We run robot cells that load steel discs into vertical lathes. We need an electric self-centring gripper, built into a complete tool that bolts to the robot.

1. Work: solid steel discs sawn from bar, with rough rims, 210 to 260 mm in diameter, 30 to 39 mm thick and up to 14 kg. The usual disc is 235 x 39 mm. One set of fingers handles them all.
2. Discs are picked and loaded from above. The nests and chucks leave 30 mm free under the rim.
3. The robot lifts and stops at up to 8 m/s². A power cut or emergency stop must not release the disc, and one that slips must stay in the gripper.
4. The jaws move at 40 mm/s.
5. The tool presses the disc onto the chuck's stops with at least 150 N, takes up 8 mm of height error, and tells the robot when it is being pushed back.
6. It also carries our small catalogue gripper at a right angle, for parts of up to 3.6 kg (2.3 kg; four M5 threads on 58 x 108 mm).
7. It carries the cell's laser profile sensor, vision sensor and size 70 conduit joint. The conduit pulls with up to 100 N.
8. Robot flange: ISO 9409-1-100-6-M8. The wrist is 125 mm across for 40 mm behind it.
9. At most 450 mm from robot flange to fingertips; tool mass at most 25 kg.
10. Supply 24 V DC, 50 W averaged over a one-minute cycle; industrial Ethernet; M12 connectors.
11. Coolant and swarf are present. Motor and electronics to IP67.
12. The disc gripper can be exchanged while the tool hangs on the robot.
13. Volume: 400 a year.

The maker has general machining, gear cutting, sheet-metal work, welding and assembly, with suppliers for castings, mouldings, heat treatment, surface finishes, rubber, springs and circuit boards.

---

**What a 14 kg disc asks of the grip**

At rest the disc weighs 14 x 9.81 = 137 N. Lifted at 8 m/s² it asks for 14 x 17.8 = 249 N. I take a friction of 0.3 between hardened, ribbed pads and a sawn rim. Three pads at 260 N hold 3 x 260 x 0.3 = 234 N, which is enough to hang but not to lift fast. At 520 N they hold 468 N. So the gripper needs about 260 N a jaw continuously, and 520 N that can be reached briefly and then kept.

**Three jaws on racks**

Two parallel jaws centre a disc in one direction only; three centre it in both. The diameter range asks for 25 mm of travel a jaw, and the fingers need a few more to pass the rim, so the stroke is 35 mm.

A wedge drive is the usual way to move three jaws. At 30 degrees it needs 35 / tan 30° = 61 mm of axial travel, and the tool has only 42 mm of height to spare. Instead, each jaw has a rack on its flank and a module 1 pinion beside it. One central pinion drives all three through idlers, and these wheels lie in a plate only 14 mm high.

The jaws are 42CrMo4, 56 mm long, and slide in T-slots in a hard-anodised aluminium housing. The slots support their full length at both ends of travel. At 520 N the pads, 70 mm below the ledges, put 36 Nm on each jaw.

**From a flat motor to 520 N**

The motor stands above the gears, so its length adds to the stack. A flat 45 mm motor is only 26.7 mm high. Spur stages of 96/24, 57/20, 62/15 and 25/12 give 98.2 : 1.

I estimate that the gears pass 75% and the jaw guides 74%. Then 0.122 Nm gives 0.122 x 98.2 x 0.75 x 0.74 / 0.0085 / 3 = 260 N a jaw, inside the motor's rated 0.128 Nm. Twice the torque, for 2 s, gives 520 N. At 4,410 rpm the jaws move at 40 mm/s.

With the guide's friction, the rack pinion carries about 700 N. Over 8.6 mm of engaged width that is roughly 240 MPa at the tooth root, so pinions and wheels are case-hardened 16MnCr5 and the racks are induction hardened. Most shafts run in bronze bushes; the central shaft has one ball bearing and the countershaft two.

**Keeping the grip without current**

A self-locking worm would hold by itself, but it passes less than half its power, so the motor would have to be over one and a half times as strong. I keep the spur gears and add a permanent-magnet brake that closes without current. A boosted grip drives back with about 3 x 520 x 0.0085 / 98.2 = 0.135 Nm; the brake holds 0.4 Nm.

A rigid train would lose its force as the brake settles. Six rubber blocks in the coupling therefore wind up by about 10 degrees, which is 0.7 mm at the jaw. I expect at least 80% of the boost to remain: 374 N of hold against the 249 N needed.

**Fingers that catch**

Each finger is a steel arm with a 17 mm post and a ribbed pad. Under grip the post's 12 mm spigot is the weakest section: 520 N x 25.5 mm / 170 mm³ = 78 MPa, where 42CrMo4 yields at about 750 MPa.

Friction alone does not meet the demand that a slipping disc stays in. The foot of each post is turned 2.5 mm off centre and reaches 2.5 mm under the rim. The usual disc drops 11.5 mm and lands on three feet. The price is that the jaws must open past the feet, and that the tips hang 16 mm below a 39 mm disc and 25 mm below a 30 mm one.

**Pressing the disc home**

If the pads had to push the disc onto the chuck, the force would come out of their friction. A steel star with three aluminium shoes bears on the disc's top face instead.

Above the gripper, three rods run in PTFE-lined bushes, spread over 69 mm, with 10 mm of float. Each spring has 3.4 N/mm and is compressed by 19 mm at rest, so together they give 194 N, rising to 296 N at the stop. Rod, spring and pot form a closed cartridge that finds its place before it is tightened. A proximity switch loses its flag after 2 to 3 mm, which leaves about 7 mm to stop the robot.

**One carrier for two grippers**

The robot's wrist sits between the grippers, with the disc gripper 198 mm to one side. The carrier is a 15 mm aluminium plate, 154 mm wide. About 26 kg, lifted at 8 m/s², puts 64 Nm on it at the wrist adapter's edge: 11 MPa and 0.14 mm of sag. A 10 mm plate would sag 3.4 times as far.

The profile sensor and the vision sensor stand on a column at the front. The conduit joint hangs from a split steel collar, clamped round a ring between adapter and robot, so it can be fitted or removed without unbolting the wrist.

**Sealing, boards and leads**

O-rings seal the output shafts and the gear plate; NBR gaskets seal the body and the connector plate. The jaw guides stay open, because a wiper on a T-slot with a rack is hard to keep tight. They are greased through a nipple in each jaw.

Two upright boards behind the M12 connectors carry control and power, and a third reads the encoder on an output shaft. An emergency stop cuts the motor feed, so the brake closes while the logic stays alive. The leads are tied to the plates, with slack across the float, and leave through the conduit.

**Making 400 a year**

At this volume, and with many accurate bores, housings and plates are milled from 6061-T6 rather than cast. Gears are turned, hobbed, hardened and ground. Sheet-metal brackets are laser cut and bent. Motor, brake, bearings, sensors and connectors are bought.

**Assembly and service**

The reduction is stacked on the gear plate, and the body slides over it on dowels. Idlers and output shafts follow, timed by a gauge, then the empty guide. The three jaws are fed in together while the train turns freely. Motor and brake follow, from the cover side, so either can be changed without opening the gearbox.

A long key reaches the gripper's four M6 screws through holes in the carrier and the mount plate; the sensor column is taken off first, for room to turn it. The jaws are geared together, so for cleaning all three are driven out at once, with the fingers off and the stop screws backed out.

**Check against the brief**

- Disc range: met; 201 to 266 mm, the upper limit set by the feet.
- Nest and chuck: met; 25 mm needed under the thinnest disc.
- Lifting at 8 m/s²: to be tested; a friction of 0.3 and 80% of stored grip give 374 N against 249 N.
- Power cut and slipping disc: brake and feet provided; to be tested, once the blow of a dropping disc is worked out for the notch above each foot, which leaves 6 mm of steel.
- Jaw speed: met, 40 mm/s.
- Pressing: met, 194 to 296 N from the springs over 10 mm, against 150 N and 8 mm. The push-back signal is to be tested.
- Small gripper, sensors and robot flange: met. Four M5 screws on 58 x 108 mm hold the gripper; with its fingers and a 3.6 kg part it puts about 20 Nm on the carrier, against 64 Nm from the disc side. The profile and vision sensors have two M4 screws each, and the flange six M8 on 100 mm, a 63 mm spigot and an 8 mm pin. The conduit joint is carried, but the collar holds it by friction, so its grip against the 100 N pull is to be tested, and the bolt force that its bent lugs bear worked out first. The collar's lugs rise 26 mm behind the flange face, 70 mm from the axis, clear of the 125 mm wrist.
- Height: met, 408 mm of 450.
- Mass: met by estimate, 21.8 kg of 25; to be weighed.
- Power: sensors and logic take about 18 W, and the motor 56 W at its shaft for under a second a stroke. The average, with the small gripper, is to be tested.
- Supply and network: met, 24 V and Ethernet on M12 connectors. Missed at three sensors: the light sensor at each gripper has an M8 plug, and the proximity switch a fixed lead. They must change to M12 types, unless the buyer, still to be asked, takes them.
- IP67 for motor and electronics: to be tested. The gearbox is sealed with them, but the racks and their pinions lie in the open guides.
- Exchange on the robot: met, with the sensor column taken off.

Weak spots remain. The open guides need regular grease and cleaning; a trial in coolant and swarf must show how often, and whether the slots need covers. The jaws are geared rigidly together, so a disc must be presented near the centre: within 3 mm at 260 mm, to pass the feet. The nests' accuracy has yet to be asked for. A smooth, turned rim would hold less than a sawn one. With the gripper's axis level, side load on the rods would eat into the pressing force, so this tool loads from above only.

design.py (build123d, millimetres) builds the pieces and their assembly, and ends with product, the parts list, where each made piece names the folder of its shop programs. Its other words: bodies: what moves as one, the first standing still; joins: how the copies of a body hold; joints: a tree, each at 0 in the pose drawn; holds_by: the pair that keeps a setting, or hand, or load; stops: copies that meet at the end of a range; couples: gears, screws, belts and cables; springs: their two ends; cables: drawn only; order: each copy with the way it comes from, and how far; show: about six seconds of the product at work; stands: false if it is held, hung or bolted down; mounted: what a wall, door or bench holds; part_of: the larger machine; yearly: how many are made in a year; spec: the ratings, loads, sizes and flows of such a product; aside: pushed off its place meanwhile; drives: what moves each axis; tools: tool points with their payload; unit: two parts of one bought reducer or screw. Part 1 of 4:

FILE: design.py
"""Electric three-finger centric gripper, medium size, on its machine-tending tool."""

import functools
from math import acos, atan2, cos, degrees, hypot, pi, radians, sin, sqrt, tan

from build123d import *


# ---------------------------------------------------------------- gripper: housings
JAW_ANGLES = (90, 210, 330)
FINGER_LENGTH = 100
GUIDE_H, PLATE_H, BODY_H, COVER_H = 25, 14, 79, 8
Z_JAW = FINGER_LENGTH
Z_GUIDE = Z_JAW + 1
Z_PLATE = Z_GUIDE + GUIDE_H
Z_BODY = Z_PLATE + PLATE_H
Z_COVER = Z_BODY + BODY_H
Z_ADAPTER = Z_COVER + COVER_H

BODY_L, BODY_W, BEVEL_L, BEVEL_W = 152, 96, 20, 3
DISC_R, DISC_T = 91, 8
ARM_R, ARM_W, ARM_CHAMFER, ARM_BLEND = 98, 58, 5, 15
NECK_W, NECK_H, FOOT_W, FOOT_H = 11, 6, 19, 9  # T-slot
LEDGE_CHAMFER = 0.25  # clears the corner that grinding leaves on the jaw
ARM_HOLE_R, ARM_HOLE = 94.5, (3, 6)  # in the back of each arm
WING_X, WING_SLOPE = 69, 30
GEAR_POCKET = 7.5
PLATE_GROOVE = (69.7, 72.3, 1.55)  # inner and outer radius, depth, for O-ring 140 x 2
GEAR_BAY_H, PARTITION_T, BAY_R = 39, 7, 6.5
Z_PARTITION = Z_BODY + GEAR_BAY_H
Z_MOTOR = Z_PARTITION + PARTITION_T
BAY_X, BAY_END, WALL_Y, WALL_T = 42, -56, 34, 4
BOARD_BAY = [(34, 43), (34, 54), (28, 60), (28, 70)]
COVER_RECESS = 3
GROOVE_LAND, GROOVE_W, GROOVE_D, GASKET_W, GASKET_T = 1.2, 3, 1.2, 2, 1.5  # 20% squeeze, 83% fill; the housings close metal to metal
NIB_D, NIB_PITCH = GROOVE_W + 0.2, 35  # nibs keep a gasket in its groove, whichever way that faces
CORNER_SCREWS = [(38, 67), (-38, -67), (-38, 67), (38, -67)]  # the first two take centring sleeves
COVER_SCREWS = [(42, 50), (-18, -65), (-42, 50), (18, -65)]
BODY_DOWELS, GUIDE_DOWELS, DOWEL_DEPTH = COVER_SCREWS[:2], [(-40, 46), (16, -60)], 5.8  # in blind holes, so that none passes a seal
DOWEL_SLOT = 1  # the second dowel of a pair goes into a slot, so much longer than wide
BODY_LEAD = 11  # its dowels guide the body so far, before it reaches a bearing or the encoder
WING_SCREWS = [(x, y) for x in (-63, 63) for y in (-43, 43)]
STAR_SCREW_R = 25

Z_PANEL = Z_BODY + 39  # middle of the connector plate
PANEL_W, PANEL_H, PANEL_T, PANEL_R = 76, 70, 4, 5
WINDOW_W, WINDOW_H, WINDOW_R = 54, 58, 7.5
PANEL_SCREWS = [(x, y) for x in (-32, 32) for y in (-30.5, 30.5)]
PORT_X, PORT_D, SERVICE_Y = 13, 16.2, 21  # M16 wall threads of the M12 connectors
PORT_FLAT = 7  # from the axis; in a D-hole it takes the torque of nut and plug
LAMPS = [(7 * k, -20) for k in range(-2, 3)]
BOARD_W, BOARD_H, BOARD_R, BOARD_T, BOARD_GAP = 52, 54, 3.5, 1.6, 11
BOARD_HOLES = [(x, y) for x in (-22.5, 22.5) for y in (-23.5, 23.5)]
HEADER_AT = (0, -13)
BOSS_D, BOSS_H = 6, 7  # under the boards
Y_PANEL = BODY_L / 2 - PANEL_T
Y_CONTROL = Y_PANEL - BOSS_H
Y_POWER = Y_CONTROL - BOARD_T - BOARD_GAP
ENCODER_D, ENCODER_LIFT = 23, 6  # 1.5 clear of the body's wall
ENCODER_HOLES = [(0, -8.5), (0, 8.5)]
ENCODER_SOCKET = (-13, 23.5)  # at the control board's top edge, open toward the cover

# ---------------------------------------------------------------- gripper: jaws and gears
STROKE, JAW_CLOSED, JAW_AT = 35, 34, 51  # radius of the jaw's middle
JAW_L, JAW_PLAY, RACK_GAPS = 56, 0.06, 17
JAW_SHOULDER = Z_GUIDE - Z_JAW + NECK_H + JAW_PLAY / 2
JAW_H = Z_GUIDE - Z_JAW + NECK_H + FOOT_H - JAW_PLAY / 2
JAW_HOLES = [13 * (k - 1.5) for k in range(4)]
STOP_SLOT_W, STOP_SLOT_D, STOP_REACH = 5, 2.5, 2  # the jaw's M4 stop screw meets its ends 0.5 past the stroke
RACK_RELIEF = 0.3  # the teeth end so far above the guide's ledge
GREASE_W, GREASE_D, GREASE_L, GREASE_CUTTER = 1.5, 0.5, 48, 20  # a groove along each shoulder
NIPPLE_D, GREASE_Z = 3, JAW_SHOULDER - 1
BACKLASH = 0.05  # modules, on each wheel

# Module, teeth, profile shift
MOTOR_PINION, FIRST_WHEEL = (0.5, 24, 0.3), (0.5, 96, -0.3)
FIRST_PINION, COUNTER_WHEEL = (0.8, 20, 0), (0.8, 57, 0)
COUNTER_PINION, CUP_WHEEL = (0.8, 15, 0.2), (0.8, 62, -0.2)
CENTRAL_PINION, IDLER_WHEEL, OUTPUT_WHEEL = (1, 12, 0.4), (1, 40, -0.4), (1, 25, 0.4)
RACK_PINION = (1, 17, 0)
MOTOR_ANGLE, BRAKE_ANGLE, COUNTER_ANGLE = -60, 36, -120


def pitch_r(gear):
    return gear[0] * gear[1] / 2


def tip_d(gear):
    return gear[0] * (gear[1] + 2 + 2 * gear[2])


def polar(r, angle):
    return (r * cos(radians(angle)), r * sin(radians(angle)))


def swung(point, angle):
    return polar(hypot(*point), degrees(atan2(point[1], point[0])) + angle)


def at_each_jaw(point):
    return [swung(point, a) for a in JAW_ANGLES]


RACK_Y = FOOT_W / 2 - RACK_PINION[0]  # pitch line
RACK_X = -pi * RACK_PINION[0]  # its middle: it runs out through the jaw's inner end, so that the jaw can be fed in
RACK_LAND = RACK_Y - 1.25 * RACK_PINION[0] - 0.1  # the ground shoulder is unbroken as far as this
OUTPUT_AT = (JAW_AT, -RACK_Y - pitch_r(RACK_PINION))  # along and across its jaw
IDLER_R = pitch_r(CENTRAL_PINION) + pitch_r(IDLER_WHEEL)
IDLER_TO_OUTPUT = pitch_r(IDLER_WHEEL) + pitch_r(OUTPUT_WHEEL)
IDLER_ANGLE = degrees(atan2(OUTPUT_AT[1], OUTPUT_AT[0])
                      - acos((IDLER_R**2 + hypot(*OUTPUT_AT)**2 - IDLER_TO_OUTPUT**2) / (2 * IDLER_R * hypot(*OUTPUT_AT))))
IDLER_AT = polar(IDLER_R, IDLER_ANGLE)
OUTPUTS, IDLERS = at_each_jaw(OUTPUT_AT), at_each_jaw(IDLER_AT)
MOTOR_AT = polar(pitch_r(MOTOR_PINION) + pitch_r(FIRST_WHEEL), MOTOR_ANGLE)
BRAKE_AT = polar(pitch_r(MOTOR_PINION) + pitch_r(FIRST_WHEEL), BRAKE_ANGLE)
COUNTER_AT = polar(pitch_r(FIRST_PINION) + pitch_r(COUNTER_WHEEL), COUNTER_ANGLE)
MOTOR_HOLES = [polar(11, a) for a in (90, 210, 330)]  # 45 mm flat motor: 3 x M3 on a 22 circle
FLANGE_W, FLANGE_T, FLANGE_SPIGOT = 43, 3, (32, 3)  # the motor's flange, screwed on from the cover side
FLANGE_SCREWS = [(x, y) for x in (-18, 18) for y in (-18, 18)]
BRAKE_BEARINGS = (-1.5, 13)
LOCK_WASHER = (4.1, 7, 1.2)  # DIN 7980, pressed flat
BRAKE_HOLES = [(x, y) for x in (-13.5, 13.5) for y in (-13.5, 13.5)]

# Turned pieces: (diameter, length) from z = 0 upward
RUN, TIGHT, SNUG, OVERSIZE = 0.03, 0.02, 0.006, 0.035  # off a journal; on a press seat; on a bearing seat (k5, M7); on a bush as sold (s7)
OUTPUT_SHAFT = [(10 - RUN, 6.2), (tip_d(RACK_PINION), 9), (12 + TIGHT, 17), (10 - RUN, 5)]
MAGNET_SEAT, CENTRE_HOLE, TIMING_HOLE = (6.1, 2.5), (2.5, 3), (1.5, 3)  # diameter, depth
TIMING_R = 3.1  # the hole points at the jaw's slot when the shaft is timed; a three-pin gauge holds all three so
MAGNET_CARRIER = [(6, MAGNET_SEAT[1] - 0.1), (8, 4.8)]
OUTPUT_GEAR = [(19.8, 10.2), (tip_d(OUTPUT_WHEEL), 6.8)]
OUTPUT_BORE = [(12.3, 13), (12, 4)]  # the keyway ends short of the pressed land, which shuts it off from the gearbox
CHIP_GROOVE = (15.4, 11.5, 1.5)  # diameter, start, width: the keyway runs out here
SEAL_GROOVE = (17.4, 3.5, 2.1)  # diameter, start, width, for O-ring 17.5 x 1.5: unstretched, greased, squeezed 13%, at 0.05 m/s
IDLER = [(6 - RUN, 4.9), (10, 0.5), (tip_d(IDLER_WHEEL), 6.1), (10, 0.5), (6 - RUN, 4.9)]
CENTRAL_SHAFT = [(tip_d(CENTRAL_PINION), 7.2), (10, 1.6), (8 + SNUG, 5.3), (7.7, 6.5), (6 - RUN, 37)]
HUB_SQUARE = 6.3
CLAW_HUB = [(10.4, 1.2), (42, 17)]
CLAW_W, CLAW_H, CUP_BOSS_R, CUP_WALL_R = 4, 11.5, 8, 21.5
BLOCK_T, BLOCK_BULGE, BLOCK_SQUEEZE = 10, 4.5, 0.3  # about 10 degrees of wind-up in boost; it bulges inward, and by 1.5 along the axis
CUP = [(47, 14.5), (tip_d(CUP_WHEEL), 6)]
CUP_BORE = [(2 * CUP_WALL_R, 4), (8, 16.5)]
CUP_FLOOR = 16  # leaves 2 between blocks and hub, so that they put no thrust on the cup
FIRST_SHAFT = [(12, 0.5), (tip_d(FIRST_PINION), 6.7), (14 + TIGHT, 7.3)]
FIRST_BORE = [(8, 14.5)]  # hollow: it runs on the central shaft
FIRST_GEAR = [(22, 2), (tip_d(FIRST_WHEEL), 4), (22, 1.2)]
COUNTERSHAFT = [(6 + SNUG, 5), (8, 16.8), (tip_d(COUNTER_PINION), 7.2), (10 + TIGHT, 7.5), (8, 7.5), (6 + SNUG, 5)]
COUNTER_GEAR = [(16, 0.8), (tip_d(COUNTER_WHEEL), 5.8), (16, 0.8)]
PINION = [(tip_d(MOTOR_PINION), 5), (11, 6)]
PINION_SCREW_Z, PINION_LEAD = 8, 0.8  # the teeth are chamfered where they enter the wheel
KEY_W, KEY_SUNK, KEY_RISE = 3, 1.8, 1.4  # DIN 6885 A 3 x 3
OUTPUT_KEY, FIRST_KEY, COUNTER_KEY = (12, 21.4, 10), (14, 11, 6), (10, 32.9, 6)  # seat diameter, middle, length
BUSH_L, BEARING_L, SHIM_T, END_PLAY = 5, 5, 0.3, 0.3
Z_OUTPUT = Z_GUIDE
Z_IDLER = Z_PLATE - 4.7
Z_CENTRAL = Z_IDLER + IDLER[0][1]  # its pinion stands free between the three idlers, whose forces cancel
Z_HUB = Z_BODY + END_PLAY
Z_CUP = Z_BODY + 3
Z_FIRST = Z_CUP + CUP[0][1] + CUP[1][1] + SHIM_T
Z_COUNTER = Z_BODY - BEARING_L
Z_PINION = Z_PARTITION - 6.5

# ---------------------------------------------------------------- fingers and pressure star
BLANK_D, BLANK_H, Z_BLANK = 235, 39, 16
FINGER_W, FINGER_H, FINGER_TAIL, FINGER_BLEND = 15, 20, 27, 10
KNUCKLE, KNUCKLE_H, KNUCKLE_CHAMFER, KNUCKLE_ROUND = 25, 37, 5, 8
POST_D, POST_FLAT, PAD_L, PAD_W, PAD_T, PAD_BEVEL = 17, 5, 38, 13, 4, 3
PAD_GROOVES, PAD_GROOVE = [2 * k + 1 for k in range(-7, 8)], (1.5, 0.5)  # the ribs between them bite into a sawn blank; diameter, depth
POST_R = BLANK_D / 2 + PAD_T + POST_FLAT
POST_X = POST_R - JAW_AT  # from the jaw's middle
CATCH_D, CATCH_H, CATCH_IN = 18, 4.5, 2.5  # the post's foot stands so far off centre, and reaches as far under the blank
POST = [(CATCH_D + 2 * CATCH_IN + 3, CATCH_H), (POST_D, FINGER_LENGTH - KNUCKLE_H - CATCH_H), (12 - RUN, 24)]  # as turned
# The button foot, its neck and the taper above it are turned round the foot's own axis: radius, z, and the corner's rounding
POST_FOOT = [(CATCH_D / 2, 0, 2.2), (CATCH_D / 2, 4, 1.2), (7, 5, 1.4), (12, 15, 0)]
POST_NOTCH = (10, 18, 1)  # from, to, depth past the axis
PAD_Z, PAD_SCREWS, PAD_SCREW_SEAT, Z_CROSS_BOLT = (18, 57), (26, 46), 5.5, 78
STAR_ANGLES = (30, 150, 270)
STAR_SCREWS = [polar(STAR_SCREW_R, a) for a in STAR_ANGLES]
STAR_R, STAR_W, STAR_T, SHOE_L, SHOE_H = 117, 20, 12, 26, 12
Z_STAR = Z_BLANK + BLANK_H + SHOE_H
SPACER_L, SPACER_W, SPACER_H = 16, 12, Z_GUIDE - Z_STAR - STAR_T
SHOE_SCREWS = (-6, 6)
STAR_SLEEVE, FINGER_SLEEVE, END_SLEEVE = (6.4, 9, 4), (4.3, 6, 5), (5.3, 8, 6)  # centring sleeves: bore, diameter, length

# ---------------------------------------------------------------- compliant mount and carrier
SLAB_T, SLAB_W, SLAB_FRONT, SLAB_R, MOUNT_END, CARRIER_END = 15, 154, -79, 10, 74, 304
CARRIER_GAP = 0.3  # to the end plate and the column, which dowels locate
FLOAT, ROD_FREE, CAP_T, POT_H, POT_D, POT_BORE, POT_PILOT = 10, 20, 8, 44, 46, 26, 3
Z_ROD = Z_ADAPTER + SLAB_T
Z_CAP = Z_ROD + ROD_FREE
Z_POT = Z_CAP + CAP_T
Z_MOUNT = Z_POT + POT_H
Z_CARRIER = Z_MOUNT + SLAB_T
Z_TOP = Z_CARRIER + SLAB_T
POTS = [(0, -55, 90), (50, 39, 210), (-50, 39, 330)]  # x, y, and the way its window faces
POT_SCREWS = [polar(17.5, a) for a in (60, 180, 300)]
POT_LID, POT_NECK, POT_SEAT = 4, SLAB_T + 3, 20  # the neck passes the mount plate, and holds the top bush
POT_PLAY, ROD_PLAY = 0.4, 0.1  # each pot finds its place on its rod before its screws are tightened
ROD_BUSH, TOP_BUSH = (16, 18, 10), (12, 14, 10)
POT = [(POT_D, POT_H), (POT_SEAT - POT_PLAY, POT_NECK)]
POT_INSIDE = [(POT_BORE, POT_H - POT_LID), (12.6, POT_LID + POT_NECK - TOP_BUSH[2]), TOP_BUSH[1:]]
POT_WINDOW = (18, 27, 15)  # from, to, distance of its floor from the axis
POT_FLAT, POT_FLAT_ANGLE, POT_VENT = 21.5, 150, (4, 30)  # the vent's diameter and height
CAP = [(POT_D, CAP_T), (POT_BORE - RUN, POT_PILOT)]
CAP_BORE = [(16.6, 1), ROD_BUSH[1:]]
ROD_SOCKET, ROD_HEAD, ROD_SCREW_SEAT = 2.5, 5, 6.2  # the rod stands on its whole end, 140 mm2, and its screw clamps 6.3
SPRING_D, SPRING_WIRE, SPRING_FREE, SPRING_COILS = 22, 2, 51, 6
SPRING_L = POT_H - POT_LID - POT_PILOT - ROD_HEAD
Z_SPRING = Z_POT + POT_PILOT + ROD_HEAD
ROD = [(ROD_BUSH[0] - ROD_PLAY, ROD_SOCKET + ROD_FREE + CAP_T + POT_PILOT), (POT_BORE - 0.6, ROD_HEAD), (17, SPRING_L - FLOAT),
       (TOP_BUSH[0] - ROD_PLAY, FLOAT + POT_LID + POT_NECK)]
NECK_ROOM, ROD_ROOM = (POT_SEAT + 1, POT_NECK - SLAB_T + 0.5), (13, POT_NECK - SLAB_T + FLOAT + 0.5)  # diameter and depth, in the carrier
CARRIER_SCREWS = [(x, y) for x in (-62, 62) for y in (-50, 0)]
CARRIER_DOWELS = [(-62, -25), (62, -25)]
EDGE_HOLES = (-7, 12, 239, 265, 272)  # spare M3 along the carrier's edge
WRIST_Y, WRIST_PCD, WRIST_SPIGOT = 198, 100, 63  # ISO 9409-1-100-6-M8
RING, RING_BORE = [(122, 6), (118, 8)], WRIST_SPIGOT + 0.2  # the collar lies on its lip, and grips its seat
WRIST = [(50 - RUN, 4), (120, 50), (WRIST_SPIGOT - RUN, RING[0][1] + RING[1][1] + 5.5)]  # the spigot ends short of the floor of the robot's recess
Z_RING = Z_TOP + WRIST[1][1]
WRIST_SCREWS = [polar(WRIST_PCD / 2, 60 * k) for k in range(6)]
FLANGE_HOLES = [polar(WRIST_PCD / 2, 60 * k + 30) for k in range(6)]
FLANGE_PIN, FLANGE_SEAT, WRIST_DOWEL = polar(WRIST_PCD / 2, 60), 30, (36, 0)
RING_SCREWS = [polar(WRIST_PCD / 2, 120 * k) for k in range(3)]
HOLDER_X, HOLDER_Y, HOLDER_W, HOLDER_T, HOLDER_H = -5, 64, 52, 12, 40
NOSE_X, NOSE_W, NOSE_L, NOSE_H = 7.5, 9.5, 36, 10
HOLDER_SCREWS = [(-4.5, HOLDER_Y), (15, HOLDER_Y)]
HOLDER_TIE = (-4.5, -12)  # between the two screws of the lead's tie
SWITCH_X, SWITCH_W, SWITCH_L, SWITCH_H, Z_SWITCH = -22.5, 6, 19, 30, 285.5  # it stands on the holder's face; its top
SWITCH_SCREWS, SWITCH_LAMP = (-2.5, -8.5), (-13.5, -9.5, 8, 6.5)  # under its top; the lamp's y, z, length and height
# The switch looks at the side of the flag screw's head, and loses it after 2 to 3 of the float: 7 are left to stop the robot in
FLAG_GAP, FLAG_FLATS, FLAG_HEAD, FLAG_L, FLAG_NUT = 0.8, 8, 3.5, 50, 20
FLAG_AT, Z_FLAG = (SWITCH_X + 1, HOLDER_Y - HOLDER_T / 2 - SWITCH_L - FLAG_GAP - FLAG_FLATS / 2), Z_SWITCH - 2.5

# ---------------------------------------------------------------- sensors, conduit and the small gripper
COLUMN_W, COLUMN_FRONT, COLUMN_BACK, COLUMN_STEP, COLUMN_REACH = 60, -130, -98, -115, -50
Z_COLUMN, Z_COLUMN_STEP, Z_COLUMN_TOP = 126, 248, 362
FLUTES, FLUTE_R, FLUTE_DEPTH = [COLUMN_W / 5 * k for k in range(-2, 3)], 10, 1.4
SCORES, SCORE_DEPTH = [202 + 15 * k for k in range(3)], 0.4  # across the leg
COLUMN_SCREWS, COLUMN_DOWELS = [(-18, -62), (18, -62)], [(-24, -72), (24, -72)]
PROFILER_T, PROFILER_SCREWS, PROFILER_PORT = 28.5, [(-20, 177), (20, 177)], (46, 204)
CAMERA_X, CAMERA_W, CAMERA_T, CAMERA_H, Y_CAMERA = 4, 52, 27, 60, -142  # its back lies on the bracket
CAMERA_FITTING = (-26.5, 6, 14)  # x, height and diameter of the round boss at its left edge
CAMERA_SCREWS, CAMERA_PORT = [(-9, 20), (11, 20)], (16, 52)  # x and height
BRACKET_T, BRACKET_H, BRACKET_LEDGE = 28, 40, 2  # the ledge squares the camera
BRACKET_SCREWS, BRACKET_GRIP = [(x, -121.5) for x in (-21, 21)], 25
OUTRIGGER_T, OUTRIGGER_SCREWS = 10, [(66, -38), (66, 10)]
STRAP_AT, STRAP_ANGLE, STRAP_W, STRAP_L, STRAP_T = (103, 34), 45, 32, 135, 4
STRAP_SCREWS = [(-8, 18), (8, 18)]  # across the strap, and back from its face
SWIVEL_Z, SWIVEL_R, SWIVEL_T, SWIVEL_ARC, SWIVEL_TILT = 123, 7.5, 2, 120, 14
SHELF_W, SHELF_L, SHELF_DROP = 36, 34, 17
STRAP_THREADS = [(s * x, z) for s in (-1, 1) for x, z in ((11.5, 50), (SWIVEL_R, Z_ADAPTER - OUTRIGGER_T - SWIVEL_Z), (SWIVEL_R, STRAP_L - 9))]
EYE_SCREWS, EYE_PORT = [(-9, 20), (3, 20)], 0
TAB_T, TAB_FOOT, TAB_SCREWS = 3, 20, [(-6, -12), (6, -12)]  # the two upright brackets for plugs
COUPLER_AT, COUPLER_RISE, COUPLER_W = (40, 40), 32.5, 32
SOCKET_AT, SOCKET_RISE, SOCKET_W = (4, -20), 32.5, 24
BARREL_L, M12_NUT, M8_NUT = 12, (12, 14.5, 8), (8, 10, 7.5)  # thread, diameter and length of the plugs' nuts
RAIL_AT, RAIL_L, RAIL_W, RAIL_T, RAIL_SCREWS = (87, 92), 68, 18, 8, (-28, -17)
RAIL_SLOT, RAIL_CHAMFER = (7, 40), 1.2  # width and length
CLIP_AT = (8, Z_ADAPTER + SLAB_T / 2)
CLIP_SCREW, CLIP_REACH, CLIP_RISE = 5, 17, 3.7  # from its end to its screw and to the lead; the lead's height
CARRIER_CLIPS = [(35, -14), (65, 255), (65, 148)]  # where the lead lies
TIE_W, TIE_T, TIE_FOOT, TIE_SCREWS = 12, 1.5, 2.5, (-7.5, 7.5)  # screw-on cable ties
HOLDER_BUNDLE, TOP_BUNDLE, LOW_BUNDLE = 6.5, 13, 17  # diameters that they are drawn to
TOP_TIE_AT, LOW_TIE_AT = (-54, 100, 150), (-62, 140, 180)  # x, y, and the way the leads run
EARTH_SCREWS = [(-66, -68), (-36, -12)]  # on the carrier, on the adapter
CONDUIT_AT, CONDUIT_TILT, CONDUIT_FOOT, CONDUIT_SCREWS = (-238, 130, 355), -50, 64, [(-22, -19), (22, -19)]
CLAMP_R, CLAMP_BORE, CLAMP_H, LATCH_ANGLE = 59, 104, 38, 232
CONDUIT_BORE, BALL_R, BALL_Z, SOCKET_SEAM = 56, 46, 50, 287
BAND_R, BAND_W, BAND_Z, BAND_SCREW = 35, 12, -60, 168  # the hose band round the strain relief, and the angle of its screw
COLLAR_T, COLLAR_D, COLLAR_BEND, COLLAR_SPLIT, COLLAR_GAP = 6, 156, 8, -66, 4
LUG_FROM, LUG_TO, LUG_FOOT, LUG_H, LUG_BOLT = 70, 100, 28.5, 34, (82, 19.5)  # along the split, beside it, and upward
ARM_X, ARM_TAB, ARM_DROP, ARM_CORNER = CONDUIT_AT[0] + 14, 84, 115, 25  # the tab that carries the conduit
SMALL, Z_SMALL, END_PLATE_T, SMALL_STROKE, SMALL_JAW_AT = 0.8, 317, 12, 30, 42
GUSSET_W, GUSSET_L, GUSSET_H = 44, 52, 82
GUSSET_SCREWS = [(x, CARRIER_END - 27) for x in (-11, 11)]
GUSSET_DOWELS = [(0, CARRIER_END - y) for y in (11, 43)]
END_DOWELS = [(0, Z_CARRIER - z) for z in (62, 24)]
END_SCREWS = [(x, z) for x in (-11, 11) for _, z in END_DOWELS]
SMALL_SCREWS = [(29, 54), (-29, -54), (-29, 54), (29, -54)]  # the first two take centring sleeves
SMALL_WING_SCREWS = [(x, y) for x in (-46, 46) for y in (-25, 25)]
SMALL_H = SMALL * (Z_ADAPTER - Z_GUIDE)
SMALL_FINGER_W, SMALL_FINGER_H, SMALL_FINGER_L, SMALL_JAW_HOLES, SMALL_GEARS_Z = 13, 14, 71, (-13, 0), 12.2
SMALL_TAIL, SMALL_GRIP, SMALL_BACK, SMALL_LIP = -20, 12, 29, 3  # from the jaw's middle; the lip hooks under the work
PADDLE_W, PADDLE_L = 24, 28
SMALL_OPEN = 12  # past the middle of its stroke
END_PLATE_L = SMALL * BODY_L + 14
TONGUE_W, TONGUE_T, TONGUE_L = 28, 4, END_PLATE_T + SMALL_H + 1
TONGUE_SCREWS, TONGUE_DROP, EYE_MIDDLE = (-7, 7), 18, -3

# ---------------------------------------------------------------- standard sizes
PITCH = {2.5: 0.45, 3: 0.5, 4: 0.7, 5: 0.8, 6: 1, 8: 1.25}
CLEAR = {2.5: 2.9, 3: 3.4, 4: 4.5, 5: 5.5, 6: 6.6, 8: 9}
HEAD = {2.5: (4.5, 2), 3: (5.5, 2.5), 4: (7, 3), 5: (8.5, 4), 6: (10, 5), 8: (13, 6)}  # ISO 4762: diameter, key
COUNTERBORE = {3: 6.5, 4: 8, 5: 10, 6: 11, 8: 15}
WASHER = {4: (4.3, 9, 0.8), 5: (5.3, 10, 1), 8: (8.4, 16, 1.6)}  # ISO 7089
BEARING = {"684": (4, 5.6, 6, 9), "686": (6, 8.2, 8.6, 13), "688": (8, 10.6, 11, 16)}
UP, DOWN = (0, 0, 1), (0, 0, -1)
BASE = (Align.CENTER, Align.CENTER, Align.MIN)


# ================================================================ features
def level(steps, count=None):
    """Height of the shoulder after so many steps of a turned piece."""
    return sum(length for _, length in steps[:count])


def stepped(steps, edge=0.3, bore=False):
    """The (radius, z) line of a stepped shaft or bore, with its outer corners chamfered."""
    line, side = [], -1 if bore else 1
    for k, (d, length) in enumerate(steps):
        for z, way, other in ((level(steps, k), 1, k - 1), (level(steps, k + 1), -1, k + 1)):
            rise = side * (d - steps[other][0]) / 2 if 0 <= other < len(steps) else edge + 1
            corner = [(d / 2 - side * edge, z), (d / 2, z + way * edge)][::way]
            line += corner if rise > edge + 0.2 and length > 3 * edge else [(d / 2, z)]
    return line


def section_of(outside, inside=None, edge=0.3):
    """Half the section of a turned piece."""
    back = stepped(inside, edge, bore=True)[::-1] if inside else [(0, level(outside)), (0, 0)]
    with BuildSketch(Plane.XZ) as half:
        Polygon(*stepped(outside, edge), *back, align=None)
    return half.sketch


def spun(*line, mode=Mode.ADD):
    """A solid of revolution from its (radius, z) outline."""
    with BuildSketch(Plane.XZ) as half:
        Polygon(*line, align=None)
    revolve(half.sketch, Axis.Z, mode=mode)


def on(points, z):
    return [(x, y, z) for x, y, *_ in points]


def holes(points, way, *steps, lead_in=0):
    """Cuts coaxial (diameter, depth) steps from each point along way."""
    with Locations(*[Plane(p, z_dir=way) for p in points]):
        for d, depth in steps:
            Cylinder(d / 2, depth, align=BASE, mode=Mode.SUBTRACT)
        if lead_in:
            Cone(steps[0][0] / 2 + lead_in, steps[0][0] / 2, lead_in, align=BASE, mode=Mode.SUBTRACT)


def tapped(points, way, size, depth):
    """Blind threads, drilled two and a half pitches deeper."""
    holes(points, way, (size, depth), (size - PITCH[size], depth + 2.5 * PITCH[size]))


def counterbored(points, way, size, through, depth):
    holes(points, way, (CLEAR[size], through), (COUNTERBORE[size], depth))


def countersunk(points, way, size, through):
    holes(points, way, (CLEAR[size], through), lead_in=(2.24 * size - CLEAR[size]) / 2 + 0.05)


def sleeve_seats(points, way, sleeve):
    """Each takes half of a centring sleeve."""
    holes(points, way, (sleeve[1], sleeve[2] / 2 + 0.1), lead_in=0.3)


def dowel_holes(points, way, pressed=False):
    holes(points, way, (6 - TIGHT * pressed, 11), lead_in=0.3)


def dowel_pair(points, z, way, d, depth, lead_in=0.3):
    """A round hole for the first dowel, and for the second a slot that points at it."""
    (x0, y0), (x1, y1) = points
    holes([(x0, y0, z)], way, (d, depth), lead_in=lead_in)
    with BuildSketch(Plane((x1, y1, z), x_dir=(x1 - x0, y1 - y0, 0), z_dir=way)) as slot:
        SlotCenterToCenter(DOWEL_SLOT, d)
    extrude(slot.sketch, depth, mode=Mode.SUBTRACT)


def gear_outline(gear, z):
    """An involute wheel with a tooth on +X."""
    module, teeth, shift = gear
    r, pressure = pitch_r(gear), radians(20)
    base, root, tip = r * cos(pressure), r - module * (1.25 - shift), tip_d(gear) / 2
    half_tooth = module * (pi / 2 + 2 * shift * tan(pressure) - BACKLASH) / (2 * r) + tan(pressure) - pressure
    start = root + 0.3 * module
    radii = [start + (tip - start) * k / 5 for k in range(6)]
    flank = [(q, degrees(half_tooth - tan(a) + a)) for q in radii for a in [acos(min(base / q, 1))]]
    edges = []
    for turn in (360 * k / teeth for k in range(teeth)):
        up, down = ([Vector(polar(q, turn + side * a)) for q, a in flank] for side in (-1, 1))
        next_flank = polar(start, turn + 360 / teeth - flank[0][1])
        edges += [Edge.make_spline(up), Edge.make_three_point_arc(up[-1], polar(tip, turn), down[-1]), Edge.make_spline(down[::-1]),
                  Edge.make_three_point_arc(down[0], polar(root, turn + 180 / teeth), next_flank)]
    return Pos(0, 0, z) * Face(Wire(edges))


def toothed(steps, k, gear, bore=None):
    """A turned piece whose step k carries teeth."""
    core = [(tip_d(gear) - 4.6 * gear[0] if i == k else d, length) for i, (d, length) in enumerate(steps)]
    revolve(section_of(core), Axis.Z)
    extrude(gear_outline(gear, level(steps, k)), steps[k][1], dir=UP)
    if bore:
        spun(*stepped(bore, bore=True), (0, level(bore)), (0, 0), mode=Mode.SUBTRACT)


def key_shape(plane, length):
    with BuildSketch(plane) as shape:
        SlotOverall(length, KEY_W)
    return shape.sketch


def cut_key_seat(d, z, length):
    extrude(key_shape(Plane((d / 2 - KEY_SUNK, 0, z), x_dir=UP, z_dir=(1, 0, 0)), length), KEY_W, mode=Mode.SUBTRACT)


def cut_keyway(d, length):
    Box(d / 2 + KEY_RISE, KEY_W, length, align=(Align.MIN, Align.CENTER, Align.MIN), mode=Mode.SUBTRACT)


def near(shapes, points):
    """The vertices that lie nearest to these points of the plan."""
    return [min(shapes, key=lambda v: hypot(v.X - x, v.Y - y)) for x, y in points]


def mirrored(points):
    """A closed outline from its right half, given from front to back."""
    return [*points, *[(-x, y) for x, y in points[::-1]]]


def body_outline():
    with BuildSketch() as plan:
        w, l = BODY_W / 2, BODY_L / 2
        Polygon(*mirrored([(w - BEVEL_W, -l), (w, BEVEL_L - BODY_L / 2), (w, BODY_L / 2 - BEVEL_L), (w - BEVEL_W, l)]), align=None)
        fillet([v for v in plan.vertices() if abs(v.Y) > l - 1], 1)
    return plan.sketch


def bays(divided):
    """Plan of the gear and board bays, or of the motor bay, which runs into the board bay."""
    with BuildSketch() as plan:
        if divided:
            Polygon(*mirrored([(BAY_X, BAY_END), (BAY_X, WALL_Y)]), align=None)
            Polygon(*mirrored([(BOARD_BAY[0][0], WALL_Y + WALL_T), *BOARD_BAY[1:]]), align=None)
        else:
            Polygon(*mirrored([(BAY_X, BAY_END), (BAY_X, WALL_Y + 2), *BOARD_BAY]), align=None)
        ridges = mirrored([BOARD_BAY[2]] if divided else [BOARD_BAY[0], BOARD_BAY[2]])
        fillet([v for v in plan.vertices() if all(hypot(v.X - x, v.Y - y) > 0.1 for x, y in ridges)], BAY_R)
    return plan.sketch


def window_outline():
    with BuildSketch() as plan:
        RectangleRounded(WINDOW_W, WINDOW_H, WINDOW_R)
    return plan.sketch


def seal_band(opening, width):
    """Plan of a groove or its gasket, round an opening."""
    middle = GROOVE_LAND + GROOVE_W / 2
    outer, inner = (opening.wire().offset_2d(middle + side * width / 2) for side in (1, -1))
    return Face(outer, [inner])


def gasket_outline(opening):
    middle = opening.wire().offset_2d(GROOVE_LAND + GROOVE_W / 2)
    nibs = round(middle.length / NIB_PITCH)
    with BuildSketch() as plan:
        add(seal_band(opening, GASKET_W))
        with Locations(*[middle @ ((k + 0.5) / nibs) for k in range(nibs)]):
            Circle(NIB_D / 2)
    return plan.sketch


def guide_outline():
    with BuildSketch() as plan:
        Circle(DISC_R)
        with Locations((0, -BODY_L / 2)):
            Rectangle(2 * DISC_R, DISC_R, align=(Align.CENTER, Align.MAX), mode=Mode.SUBTRACT)
        with PolarLocations(0, 3, JAW_ANGLES[0]):
            Rectangle(ARM_R + 5, ARM_W, align=(Align.MIN, Align.CENTER))
        Circle(ARM_R, mode=Mode.INTERSECT)
        for r, blend in ((DISC_R, 6.2), (ARM_R, 3)):
            corners = [p for side in (1, -1) for p in at_each_jaw((sqrt(r**2 - ARM_W**2 / 4), side * ARM_W / 2))]
            fillet(near(plan.vertices(), corners), blend)
    return plan.sketch


def guide_skin():
    """Disc with three arms, z = 0 at the finger side."""
    with BuildPart() as skin:
        with BuildSketch() as arms:
            with PolarLocations(0, 3, JAW_ANGLES[0]):
                Rectangle(ARM_R + 20, ARM_W, align=(Align.MIN, Align.CENTER))
            fillet([v for v in arms.vertices() if hypot(v.X, v.Y) < ARM_W], ARM_BLEND)
        extrude(amount=GUIDE_H - DISC_T)
        chamfer(skin.edges().group_by(Axis.Z)[0], ARM_CHAMFER)
        with Locations((0, 0, GUIDE_H - DISC_T)):
            Cylinder(ARM_R + 20, DISC_T, align=BASE)
        extrude(guide_outline(), GUIDE_H, dir=UP, mode=Mode.INTERSECT)
        with BuildSketch(*[Plane.YZ.rotated((0, 0, a)) for a in JAW_ANGLES]):
            neck, foot = NECK_W / 2, FOOT_W / 2
            Polygon(*mirrored([(neck, 0), (neck, NECK_H - LEDGE_CHAMFER), (neck + LEDGE_CHAMFER, NECK_H), (foot, NECK_H), (foot, NECK_H + FOOT_H)]), align=None)
        extrude(amount=ARM_R + 5, mode=Mode.SUBTRACT)
        holes(on(at_each_jaw((ARM_HOLE_R, 0)), GUIDE_H), DOWN, ARM_HOLE)
    return skin.part


def gear_plate_skin():
    """Disc, flush with the body's ends, with two sloping wings."""
    with BuildPart() as skin:
        Cylinder(DISC_R, PLATE_H, align=BASE)
        with BuildSketch(Plane.XZ):
            run = PLATE_H / tan(radians(WING_SLOPE))
            Polygon(*mirrored([(WING_X + run, 0), (WING_X, PLATE_H)]), align=None)
        extrude(amount=BODY_L / 2, both=True, mode=Mode.INTERSECT)
    return skin.part


def slab_outline(end, rear_r=SLAB_R):
    with BuildSketch() as plan:
        Polygon(*mirrored([(SLAB_W / 2, SLAB_FRONT), (SLAB_W / 2, end)]), align=None)
        fillet(plan.vertices().group_by(Axis.Y)[0], SLAB_R)
        fillet(plan.vertices().group_by(Axis.Y)[-1], rear_r)
    return plan.sketch


def turned_up(flange, x0, x1, t, r):
    """A square bend of radius r that starts at y = 0, and the flange that rises from it at y = r to r + t.
    The flange is sketched as x and height above the sheet's underside."""
    with BuildPart() as bent:
        extrude(Plane.XZ.offset(-r) * flange, t, dir=(0, 1, 0))
        with BuildSketch(Plane.YZ.offset(x0)) as bend:
            with Locations((0, r + t)):
                Circle(r + t)
                Circle(r, mode=Mode.SUBTRACT)
            Rectangle(r + t, r + t, align=Align.MIN, mode=Mode.INTERSECT)
        extrude(bend.sketch, x1 - x0)
    return bent.part


def fold(base, flange, x0, x1, t, r):
    """Sheet with one square bend: the base lies on z = 0 at y < 0."""
    extrude(base, t, dir=UP)
    add(turned_up(flange, x0, x1, t, r))


def round_the_pots():
    return [(x + u, y + v) for x, y, way in POTS for u, v in (swung(p, way) for p in POT_SCREWS)]


def tie_holes(bundle):
    """A cable tie's two screws, beside its bundle, which runs along X."""
    return [(x, bundle / 2 + 6) for x in TIE_SCREWS]


def tie_screws(bundle, x, y, way, side=1):
    """The same on the carrier; side is -1 underneath."""
    return [(x + u, y + v) for u, v in (swung((a, side * b), way) for a, b in tie_holes(bundle))]


# ================================================================ gripper: housings
def make_body():
    with BuildPart() as body:
        extrude(body_outline(), BODY_H, dir=UP)
        floor = GEAR_BAY_H + PARTITION_T
        extrude(bays(True), GEAR_BAY_H, dir=UP, mode=Mode.SUBTRACT)
        extrude(bays(True).faces().sort_by(Axis.Y)[-1], floor, dir=UP, mode=Mode.SUBTRACT)
        extrude(Pos(0, 0, floor) * bays(False), BODY_H - floor, dir=UP, mode=Mode.SUBTRACT)
        for z, way in ((0, UP), (BODY_H, DOWN)):
            extrude(Pos(0, 0, z) * seal_band(bays(False), GROOVE_W), GROOVE_D, dir=way, mode=Mode.SUBTRACT)
        # Recess and window for the connector plate
        end = Plane((0, BODY_L / 2, Z_PANEL - Z_BODY), x_dir=(1, 0, 0), z_dir=(0, -1, 0))
        with BuildSketch(end):
            RectangleRounded(PANEL_W + 0.4, PANEL_H + 0.4, PANEL_R + 0.2)
        extrude(amount=PANEL_T, mode=Mode.SUBTRACT)
        extrude(end * window_outline(), 14, mode=Mode.SUBTRACT)
        tapped([(x, Y_PANEL, Z_PANEL - Z_BODY + z) for x, z in PANEL_SCREWS], (0, -1, 0), 3, 7.5)
        # Partition: bearing seats, motor and brake
        holes([(0, 0, GEAR_BAY_H)], UP, (8, PARTITION_T), lead_in=0.3)
        holes(on([COUNTER_AT], GEAR_BAY_H), UP, (13, BEARING_L), (11, PARTITION_T), lead_in=0.6)  # the outer ring slides in
        holes(on([BRAKE_AT], floor), DOWN, (16, PARTITION_T), lead_in=0.4)
        holes(on([MOTOR_AT], floor), DOWN, (FLANGE_SPIGOT[0], FLANGE_SPIGOT[1] + 0.2), (16, PARTITION_T), lead_in=0.4)
        holes([(MOTOR_AT[0] + x, MOTOR_AT[1] + y, floor) for x, y in FLANGE_SCREWS], DOWN, (3, PARTITION_T))
        holes([(BRAKE_AT[0] + x, BRAKE_AT[1] + y, floor) for x, y in BRAKE_HOLES], DOWN, (4, PARTITION_T))
        # Jaw side and mounting side
        tapped(on(CORNER_SCREWS, 0), UP, 5, 15)
        dowel_pair(BODY_DOWELS, 0, UP, 4, BODY_LEAD + 0.8, 0.5)
        tapped(on(CORNER_SCREWS, BODY_H), DOWN, 6, 16.5)
        holes(on(CORNER_SCREWS[:2], BODY_H), DOWN, (10, 3), lead_in=0.3)
        tapped(on(COVER_SCREWS, BODY_H), DOWN, 4, 10)
    return body.part


def make_cover():
    with BuildPart() as cover:
        extrude(body_outline(), COVER_H, dir=UP)
        extrude(bays(False), COVER_RECESS, dir=UP, mode=Mode.SUBTRACT)
        holes(on(CORNER_SCREWS[:2], COVER_H), DOWN, (10, COVER_H), lead_in=0.3)
        holes(on(CORNER_SCREWS[2:], COVER_H), DOWN, (CLEAR[6], COVER_H))
        countersunk(on(COVER_SCREWS, COVER_H), DOWN, 4, COVER_H)
    return cover.part


def make_housing_gasket():
    with BuildPart() as gasket:
        extrude(gasket_outline(bays(False)), GASKET_T, dir=UP)
    return gasket.part


def make_motor_flange():
    """z = 0 lies on the partition; the motor is screwed to it first, and comes out with it toward the cover."""
    d, depth = FLANGE_SPIGOT
    with BuildPart() as flange:
        with BuildSketch():
            RectangleRounded(FLANGE_W, FLANGE_W, 3.5)
        extrude(amount=FLANGE_T)
        with Locations((0, 0, -depth)):
            Cylinder((d - RUN) / 2, depth, align=BASE)
        holes([(0, 0, FLANGE_T)], DOWN, (16, 1.8), (12, FLANGE_T + depth), lead_in=0.3)
        countersunk(on(MOTOR_HOLES, -depth), UP, 3, FLANGE_T + depth)
        holes(on(FLANGE_SCREWS, 0), UP, (CLEAR[3], FLANGE_T))
    return flange.part


def make_gear_plate():
    with BuildPart() as plate:
        add(gear_plate_skin())
        with BuildSketch() as pocket:
            Circle(IDLER_R - 2)
            for centres, gear in ((IDLERS, IDLER_WHEEL), (OUTPUTS, OUTPUT_WHEEL)):
                with Locations(*centres):
                    Circle(tip_d(gear) / 2 + 0.8)
        extrude(amount=GEAR_POCKET, mode=Mode.SUBTRACT)
        with BuildSketch():
            Circle(PLATE_GROOVE[1])
            Circle(PLATE_GROOVE[0], mode=Mode.SUBTRACT)
        extrude(amount=PLATE_GROOVE[2], mode=Mode.SUBTRACT)
        holes(on(OUTPUTS, GEAR_POCKET), UP, (12, BUSH_L), lead_in=0.4)
        holes(on(IDLERS, GEAR_POCKET), UP, (8, BUSH_L), lead_in=0.3)
        holes(on(OUTPUTS[:1], PLATE_H), DOWN, (9, PLATE_H))  # the encoder looks through here
        holes([(OUTPUTS[0][0] + x, OUTPUTS[0][1] + y, PLATE_H) for x, y in ENCODER_HOLES], DOWN, (2.5, PLATE_H))
        holes([(0, 0, PLATE_H)], DOWN, (16 - SNUG, BEARING_L), (14.5, PLATE_H), lead_in=0.4)
        holes(on([COUNTER_AT], PLATE_H), DOWN, (13, BEARING_L + END_PLAY), (11, PLATE_H), lead_in=0.4)  # the shaft floats between its two seats
        holes(on(CORNER_SCREWS, PLATE_H), DOWN, (CLEAR[5], PLATE_H))
        holes(on(BODY_DOWELS, PLATE_H), DOWN, (4 - TIGHT, DOWEL_DEPTH), lead_in=0.3)
        holes(on(GUIDE_DOWELS, 0), UP, (4 - TIGHT, DOWEL_DEPTH), lead_in=0.3)
        counterbored(on(WING_SCREWS, PLATE_H), DOWN, 4, PLATE_H, 3.5)
    return plate.part


def make_guide_housing():
    with BuildPart() as guide:
        add(guide_skin())
        holes(on(OUTPUTS, GUIDE_H), DOWN, (20, GUIDE_H - NECK_H), (12, GUIDE_H - NECK_H + BUSH_L), (10.5, GUIDE_H), lead_in=0.8)
        holes(on(IDLERS, GUIDE_H), DOWN, (8, BUSH_L), lead_in=0.3)
        with BuildSketch(Plane.XY.offset(NECK_H + FOOT_H)):
            with PolarLocations(JAW_CLOSED + STROKE / 2, 3, JAW_ANGLES[0]):
                SlotCenterToCenter(STROKE, STOP_SLOT_W)
        extrude(amount=STOP_SLOT_D, mode=Mode.SUBTRACT)
        dowel_pair(GUIDE_DOWELS, GUIDE_H, DOWN, 4, DOWEL_DEPTH)
        counterbored(on(CORNER_SCREWS, GUIDE_H - DISC_T), UP, 5, DISC_T, 5)
        tapped(on([p for p in WING_SCREWS if p[1] < 0], GUIDE_H), DOWN, 4, 6.6)
        holes(on([p for p in WING_SCREWS if p[1] > 0], GUIDE_H), DOWN, (4, DISC_T))
        tapped(on(STAR_SCREWS, 0), UP, 6, 13)
        sleeve_seats(on(STAR_SCREWS, 0), UP, STAR_SLEEVE)
    return guide.part


def make_connector_plate():
    """Seen from inside; z = 0 is the outer face."""
    with BuildPart() as plate:
        with BuildSketch():
            RectangleRounded(PANEL_W, PANEL_H, PANEL_R)
        extrude(amount=PANEL_T)
        extrude(Pos(0, 0, PANEL_T) * seal_band(window_outline(), GROOVE_W), GROOVE_D, dir=DOWN, mode=Mode.SUBTRACT)
        with Locations(*on(BOARD_HOLES, PANEL_T)):
            Cylinder(BOSS_D / 2, BOSS_H, align=BASE)
        tapped(on(BOARD_HOLES, PANEL_T + BOSS_H), DOWN, 2.5, 6.8)
        with BuildSketch(mode=Mode.PRIVATE) as port:
            Circle(PORT_D / 2)
            with Locations((0, PORT_FLAT + 0.1)):
                Rectangle(PORT_D, PORT_D, align=(Align.CENTER, Align.MIN), mode=Mode.SUBTRACT)
            fillet(port.vertices().group_by(Axis.Y)[-1], 2.2)
        for x in (-PORT_X, PORT_X):
            extrude(Pos(x, 0) * port.sketch, PANEL_T, dir=UP, mode=Mode.SUBTRACT)
        holes([(0, SERVICE_Y, 0)], UP, (8, PANEL_T))
        holes(on(LAMPS, 0), UP, (3, PANEL_T))
        countersunk(on(PANEL_SCREWS, 0), UP, 3, PANEL_T)
    return plate.part


def make_plate_gasket():
    with BuildPart() as gasket:
        extrude(gasket_outline(window_outline()), GASKET_T, dir=UP)
    return gasket.part


def main_board():
    with BuildPart() as board:
        with BuildSketch():
            RectangleRounded(BOARD_W, BOARD_H, BOARD_R)
            with Locations(*BOARD_HOLES):
                Circle(2.7 / 2, mode=Mode.SUBTRACT)
        extrude(amount=BOARD_T)
    return board.part


def make_control_board():
    return main_board()


def make_power_board():
    return main_board()


def make_encoder_board():
    with BuildPart() as board:
        Cylinder(ENCODER_D / 2, BOARD_T, align=BASE)
        holes(on(ENCODER_HOLES, 0), UP, (2.7, BOARD_T))
    return board.part

# ================================================================ gripper: jaws and gears
def make_base_jaw():
    """X runs outward; z = 0 is the finger face."""
    module, neck = RACK_PINION[0], NECK_W - JAW_PLAY
    with BuildPart() as jaw:
        Box(JAW_L, neck, JAW_SHOULDER, align=BASE)
        with Locations((0, 0, JAW_SHOULDER)):
            Box(JAW_L, FOOT_W - 0.1, JAW_H - JAW_SHOULDER, align=BASE)
        chamfer(jaw.edges().filter_by(Axis.Z).group_by(Axis.X)[0], 0.4)
        with BuildSketch(Plane.XY.offset(JAW_SHOULDER)):
            half, lean = module * (pi + 2 * BACKLASH) / 4, module * tan(radians(20))
            with Locations((RACK_X, -RACK_Y)), GridLocations(pi * module, 1, RACK_GAPS, 1):
                Polygon(*mirrored([(half + 1.2 * lean, -1.2 * module), (half - 1.25 * lean, 1.25 * module)]), align=None)
        extrude(amount=JAW_H, mode=Mode.SUBTRACT)
        with Locations((0, -RACK_LAND, JAW_SHOULDER)):
            Box(JAW_L, FOOT_W, RACK_RELIEF, align=(Align.CENTER, Align.MAX, Align.MIN), mode=Mode.SUBTRACT)
        # The nipple in the outer end feeds both grease grooves through a cross hole
        with BuildSketch(Plane.XY.offset(GREASE_Z)):
            with GridLocations(1, neck - 2 * GREASE_D + GREASE_CUTTER, 1, 2):
                SlotCenterToCenter(GREASE_L, GREASE_CUTTER)
        extrude(amount=GREASE_W / 2, both=True, mode=Mode.SUBTRACT)
        holes([(JAW_L / 2, 0, GREASE_Z)], (-1, 0, 0), (NIPPLE_D - TIGHT, NIPPLE_D + 2))
        holes([(GREASE_L / 2, -neck / 2, GREASE_Z)], (0, 1, 0), (1.2, neck))
        tapped([(x, 0, 0) for x in JAW_HOLES], UP, 4, 10.3)
        sleeve_seats([(x, 0, 0) for x in JAW_HOLES[::3]], UP, FINGER_SLEEVE)
        holes([(0, 0, 0)], UP, (4, JAW_H))  # for the stop screw, which is backed out from the finger face
    return jaw.part


def make_output_shaft():
    with BuildPart() as shaft:
        toothed(OUTPUT_SHAFT, 1, RACK_PINION)
        cut_key_seat(*OUTPUT_KEY)
        holes([(0, 0, level(OUTPUT_SHAFT))], DOWN, MAGNET_SEAT)
        holes([(0, 0, 0)], UP, CENTRE_HOLE)
        holes([(TIMING_R, 0, 0)], UP, TIMING_HOLE)
    return shaft.part


def make_magnet_carrier():
    """Holds the encoder's magnet clear of the steel shaft, which would short its field."""
    with BuildPart() as carrier:
        revolve(section_of(MAGNET_CARRIER), Axis.Z)
        holes([(0, 0, level(MAGNET_CARRIER))], DOWN, MAGNET_SEAT)
    return carrier.part


def keyed_gear(steps, gear, bore):
    with BuildPart() as wheel:
        toothed(steps, 1, gear, [(bore, level(steps))])
        cut_keyway(bore, level(steps))
    return wheel.part


def make_output_gear():
    with BuildPart() as wheel:
        toothed(OUTPUT_GEAR, 1, OUTPUT_WHEEL, OUTPUT_BORE)
        cut_keyway(OUTPUT_KEY[0], CHIP_GROOVE[1])
        with BuildSketch(Plane.XZ):
            for (d, start, width), side in ((SEAL_GROOVE, Align.MIN), (CHIP_GROOVE, Align.MAX)):
                with Locations((d / 2, start)):
                    Rectangle(2, width, align=(side, Align.MIN))
        revolve(axis=Axis.Z, mode=Mode.SUBTRACT)
    return wheel.part


def make_idler():
    with BuildPart() as idler:
        toothed(IDLER, 2, IDLER_WHEEL)
        with BuildSketch(Plane.XY.offset(level(IDLER, 2))):
            Circle(15.5)
            Circle(7, mode=Mode.SUBTRACT)
        extrude(amount=2, mode=Mode.SUBTRACT)
    return idler.part


def make_central_shaft():
    with BuildPart() as shaft:
        toothed(CENTRAL_SHAFT, 0, CENTRAL_PINION)
        with BuildSketch(Plane.XY.offset(level(CENTRAL_SHAFT, 3))):
            Circle(HUB_SQUARE)
            Rectangle(HUB_SQUARE - RUN, HUB_SQUARE - RUN, mode=Mode.SUBTRACT)
        extrude(amount=CENTRAL_SHAFT[3][1], mode=Mode.SUBTRACT)
    return shaft.part


def make_claw_hub():
    with BuildPart() as hub:
        revolve(section_of(CLAW_HUB), Axis.Z)
        with BuildSketch(Plane.XY.offset(level(CLAW_HUB))):
            Circle(CUP_WALL_R)
            with PolarLocations((CUP_BOSS_R + CUP_WALL_R) / 2, 3, 60):
                RectangleRounded(CUP_WALL_R - CUP_BOSS_R - 2, CLAW_W, 1, mode=Mode.SUBTRACT)
        extrude(amount=-CLAW_H, mode=Mode.SUBTRACT)
        with BuildSketch():
            Rectangle(HUB_SQUARE, HUB_SQUARE)
        extrude(amount=level(CLAW_HUB), mode=Mode.SUBTRACT)
    return hub.part


def sector(inner, outer, angle, sides, corner):
    """Part of a ring from 0 to angle, set in from its two radial edges by sides."""
    with BuildSketch() as plan:
        Circle(outer)
        Circle(inner, mode=Mode.SUBTRACT)
        for turn, side, align in ((0, sides[0], Align.MIN), (angle, -sides[1], Align.MAX)):
            with Locations(Rot(0, 0, turn) * Pos(0, side)):
                Rectangle(4 * outer, 2 * outer, align=(Align.CENTER, align), mode=Mode.INTERSECT)
        fillet(plan.vertices(), corner)
    return plan.sketch


def make_coupling_cup():
    with BuildPart() as cup:
        toothed(CUP, 1, CUP_WHEEL, CUP_BORE)
        with BuildSketch():
            with PolarLocations(0, 3):
                add(sector(CUP_BOSS_R, CUP_WALL_R, 120, (CLAW_W / 2, CLAW_W / 2), 3.2))
        extrude(amount=CUP_FLOOR, mode=Mode.SUBTRACT)
    return cup.part


def make_elastic_block():
    """Free size: it is squeezed between a claw of the hub and a rib of the cup."""
    side = CLAW_W / 2 - BLOCK_SQUEEZE
    with BuildPart() as block:
        extrude(sector(CUP_BOSS_R + BLOCK_BULGE, CUP_WALL_R - 0.3, 60, (side, side), 3.2), BLOCK_T, dir=UP)
    return block.part


def make_first_shaft():
    with BuildPart() as shaft:
        toothed(FIRST_SHAFT, 1, FIRST_PINION, FIRST_BORE)
        cut_key_seat(*FIRST_KEY)
    return shaft.part


def make_first_gear():
    return keyed_gear(FIRST_GEAR, FIRST_WHEEL, FIRST_KEY[0])


def make_countershaft():
    with BuildPart() as shaft:
        toothed(COUNTERSHAFT, 2, COUNTER_PINION)
        cut_key_seat(*COUNTER_KEY)
    return shaft.part


def make_counter_gear():
    return keyed_gear(COUNTER_GEAR, COUNTER_WHEEL, COUNTER_KEY[0])


def make_pinion():
    """For the motor and for the brake; a set screw bears on the shaft's flat."""
    with BuildPart() as pinion:
        toothed(PINION, 0, MOTOR_PINION, [(4, level(PINION))])
        tip = PINION[0][0] / 2
        spun((tip - PINION_LEAD, 0), (tip + 1, 0), (tip + 1, PINION_LEAD + 1), mode=Mode.SUBTRACT)
        holes([(0, 0, PINION_SCREW_Z)], (1, 0, 0), (3, PINION[1][0]))
    return pinion.part


# ================================================================ fingers and pressure star
def make_finger():
    """X runs outward from the jaw's middle; z = 0 lies on the jaw."""
    inner, outer = POST_X - KNUCKLE / 2, POST_X + KNUCKLE / 2
    with BuildPart() as finger:
        with BuildSketch(Plane.XZ) as side:
            Polygon((-FINGER_TAIL, 0), (-FINGER_TAIL, -FINGER_H), (inner, -FINGER_H), (inner, -KNUCKLE_H),
                    (outer, -KNUCKLE_H), (outer, 0), align=None)
            fillet(near(side.vertices(), [(inner, -FINGER_H)]), FINGER_BLEND)
            fillet(near(side.vertices(), [(outer, 0)]), KNUCKLE_ROUND)
        extrude(amount=KNUCKLE / 2, both=True)
        # The chamfers run up the knuckle's outer edges, round its shoulder and along its top
        sides = finger.faces().filter_by(Axis.Y).edges()
        chamfer([e for e in sides if e.center().Z > -KNUCKLE_ROUND or e.center().X > outer - 1], KNUCKLE_CHAMFER)
        with BuildSketch() as plan:
            w, k, c = FINGER_W / 2, KNUCKLE / 2, KNUCKLE_CHAMFER
            half = [(-FINGER_TAIL, w - 4), (-FINGER_TAIL + 4, w), (inner, w), (inner + c, k), (outer, k)]
            Polygon(*[(x, -y) for x, y in half], *half[::-1], align=None)
            fillet(near(plan.vertices(), [(inner, w), (inner, -w)]), 8.5)  # the cutter's radius
        extrude(amount=-KNUCKLE_H, mode=Mode.INTERSECT)
        holes([(x, 0, 0) for x in JAW_HOLES], DOWN, (CLEAR[4], FINGER_H))
        sleeve_seats([(x, 0, 0) for x in JAW_HOLES[::3]], DOWN, FINGER_SLEEVE)
        holes([(POST_X, 0, -KNUCKLE_H)], UP, (12, POST[2][1] + 2), lead_in=0.5)
        holes([(POST_X, KNUCKLE / 2, Z_CROSS_BOLT - Z_JAW)], (0, -1, 0), (5.2, KNUCKLE))
    return finger.part


def foot_outline():
    """Half the section of what the turning of the foot leaves."""
    top, corners = level(POST), [(r, z) for r, z, _ in POST_FOOT]
    with BuildSketch(Plane.XZ) as half:
        Polygon((0, 0), *corners, (corners[-1][0], top), (0, top), align=None)
        for r, z, rounding in POST_FOOT[:-1]:
            fillet(near(half.vertices(), [(r, z)]), rounding)
    return half.sketch


def make_finger_post():
    """The blank lies toward -X; the notch clears its lower edge, and the button foot catches it if it slips."""
    low, high, past = POST_NOTCH
    with BuildPart() as post:
        revolve(section_of(POST, edge=1), Axis.Z)
        revolve(Pos(-CATCH_IN, 0) * foot_outline(), Axis((-CATCH_IN, 0, 0), UP), mode=Mode.INTERSECT)
        with Locations((-POST_FLAT, 0, high)):
            Box(POST_D, POST_D, PAD_Z[1] - high, align=(Align.MAX, Align.CENTER, Align.MIN), mode=Mode.SUBTRACT)
        with Locations((past, 0, low)):
            Box(POST_D, POST_D + 1, high - low, align=(Align.MAX, Align.CENTER, Align.MIN), mode=Mode.SUBTRACT)
        counterbored([(POST_D / 2, 0, z) for z in PAD_SCREWS], (-1, 0, 0), 3, POST_D, POST_D / 2 - PAD_SCREW_SEAT)
        holes([(0, POST_D / 2, Z_CROSS_BOLT)], (0, -1, 0), (5.2, POST_D))
    return post.part


def make_grip_pad():
    """X runs up the post; z = 0 lies on its flat."""
    d, depth = PAD_GROOVE
    with BuildPart() as pad:
        Box(PAD_L, PAD_W, PAD_T, align=BASE)
        chamfer(pad.edges().group_by(Axis.Z)[-1], 1)
        with BuildSketch(Plane.XZ):
            with Locations((-PAD_L / 2, PAD_T)):
                RegularPolygon(PAD_BEVEL, 4)
            with Locations(*[(x, PAD_T - depth + d / 2) for x in PAD_GROOVES]):
                Circle(d / 2)
        extrude(amount=PAD_W, both=True, mode=Mode.SUBTRACT)
        holes([(z - sum(PAD_Z) / 2, 0, 0) for z in PAD_SCREWS], UP, (3, PAD_T))
    return pad.part


def make_pressure_star():
    with BuildPart() as star:
        with BuildSketch():
            with PolarLocations(0, 3, STAR_ANGLES[0]):
                Rectangle(STAR_R, STAR_W, align=(Align.MIN, Align.CENTER))
            with PolarLocations(14.5, 3, JAW_ANGLES[0]):
                Circle(5.5, mode=Mode.SUBTRACT)  # room for the fingers' screws
        extrude(amount=STAR_T)
        counterbored(on(STAR_SCREWS, 0), UP, 6, STAR_T, 5)
        sleeve_seats(on(STAR_SCREWS, STAR_T), DOWN, STAR_SLEEVE)
        holes([(*polar(STAR_R - SHOE_L / 2 + x, a), 0) for a in STAR_ANGLES for x in SHOE_SCREWS], UP, (CLEAR[4], STAR_T))
    return star.part
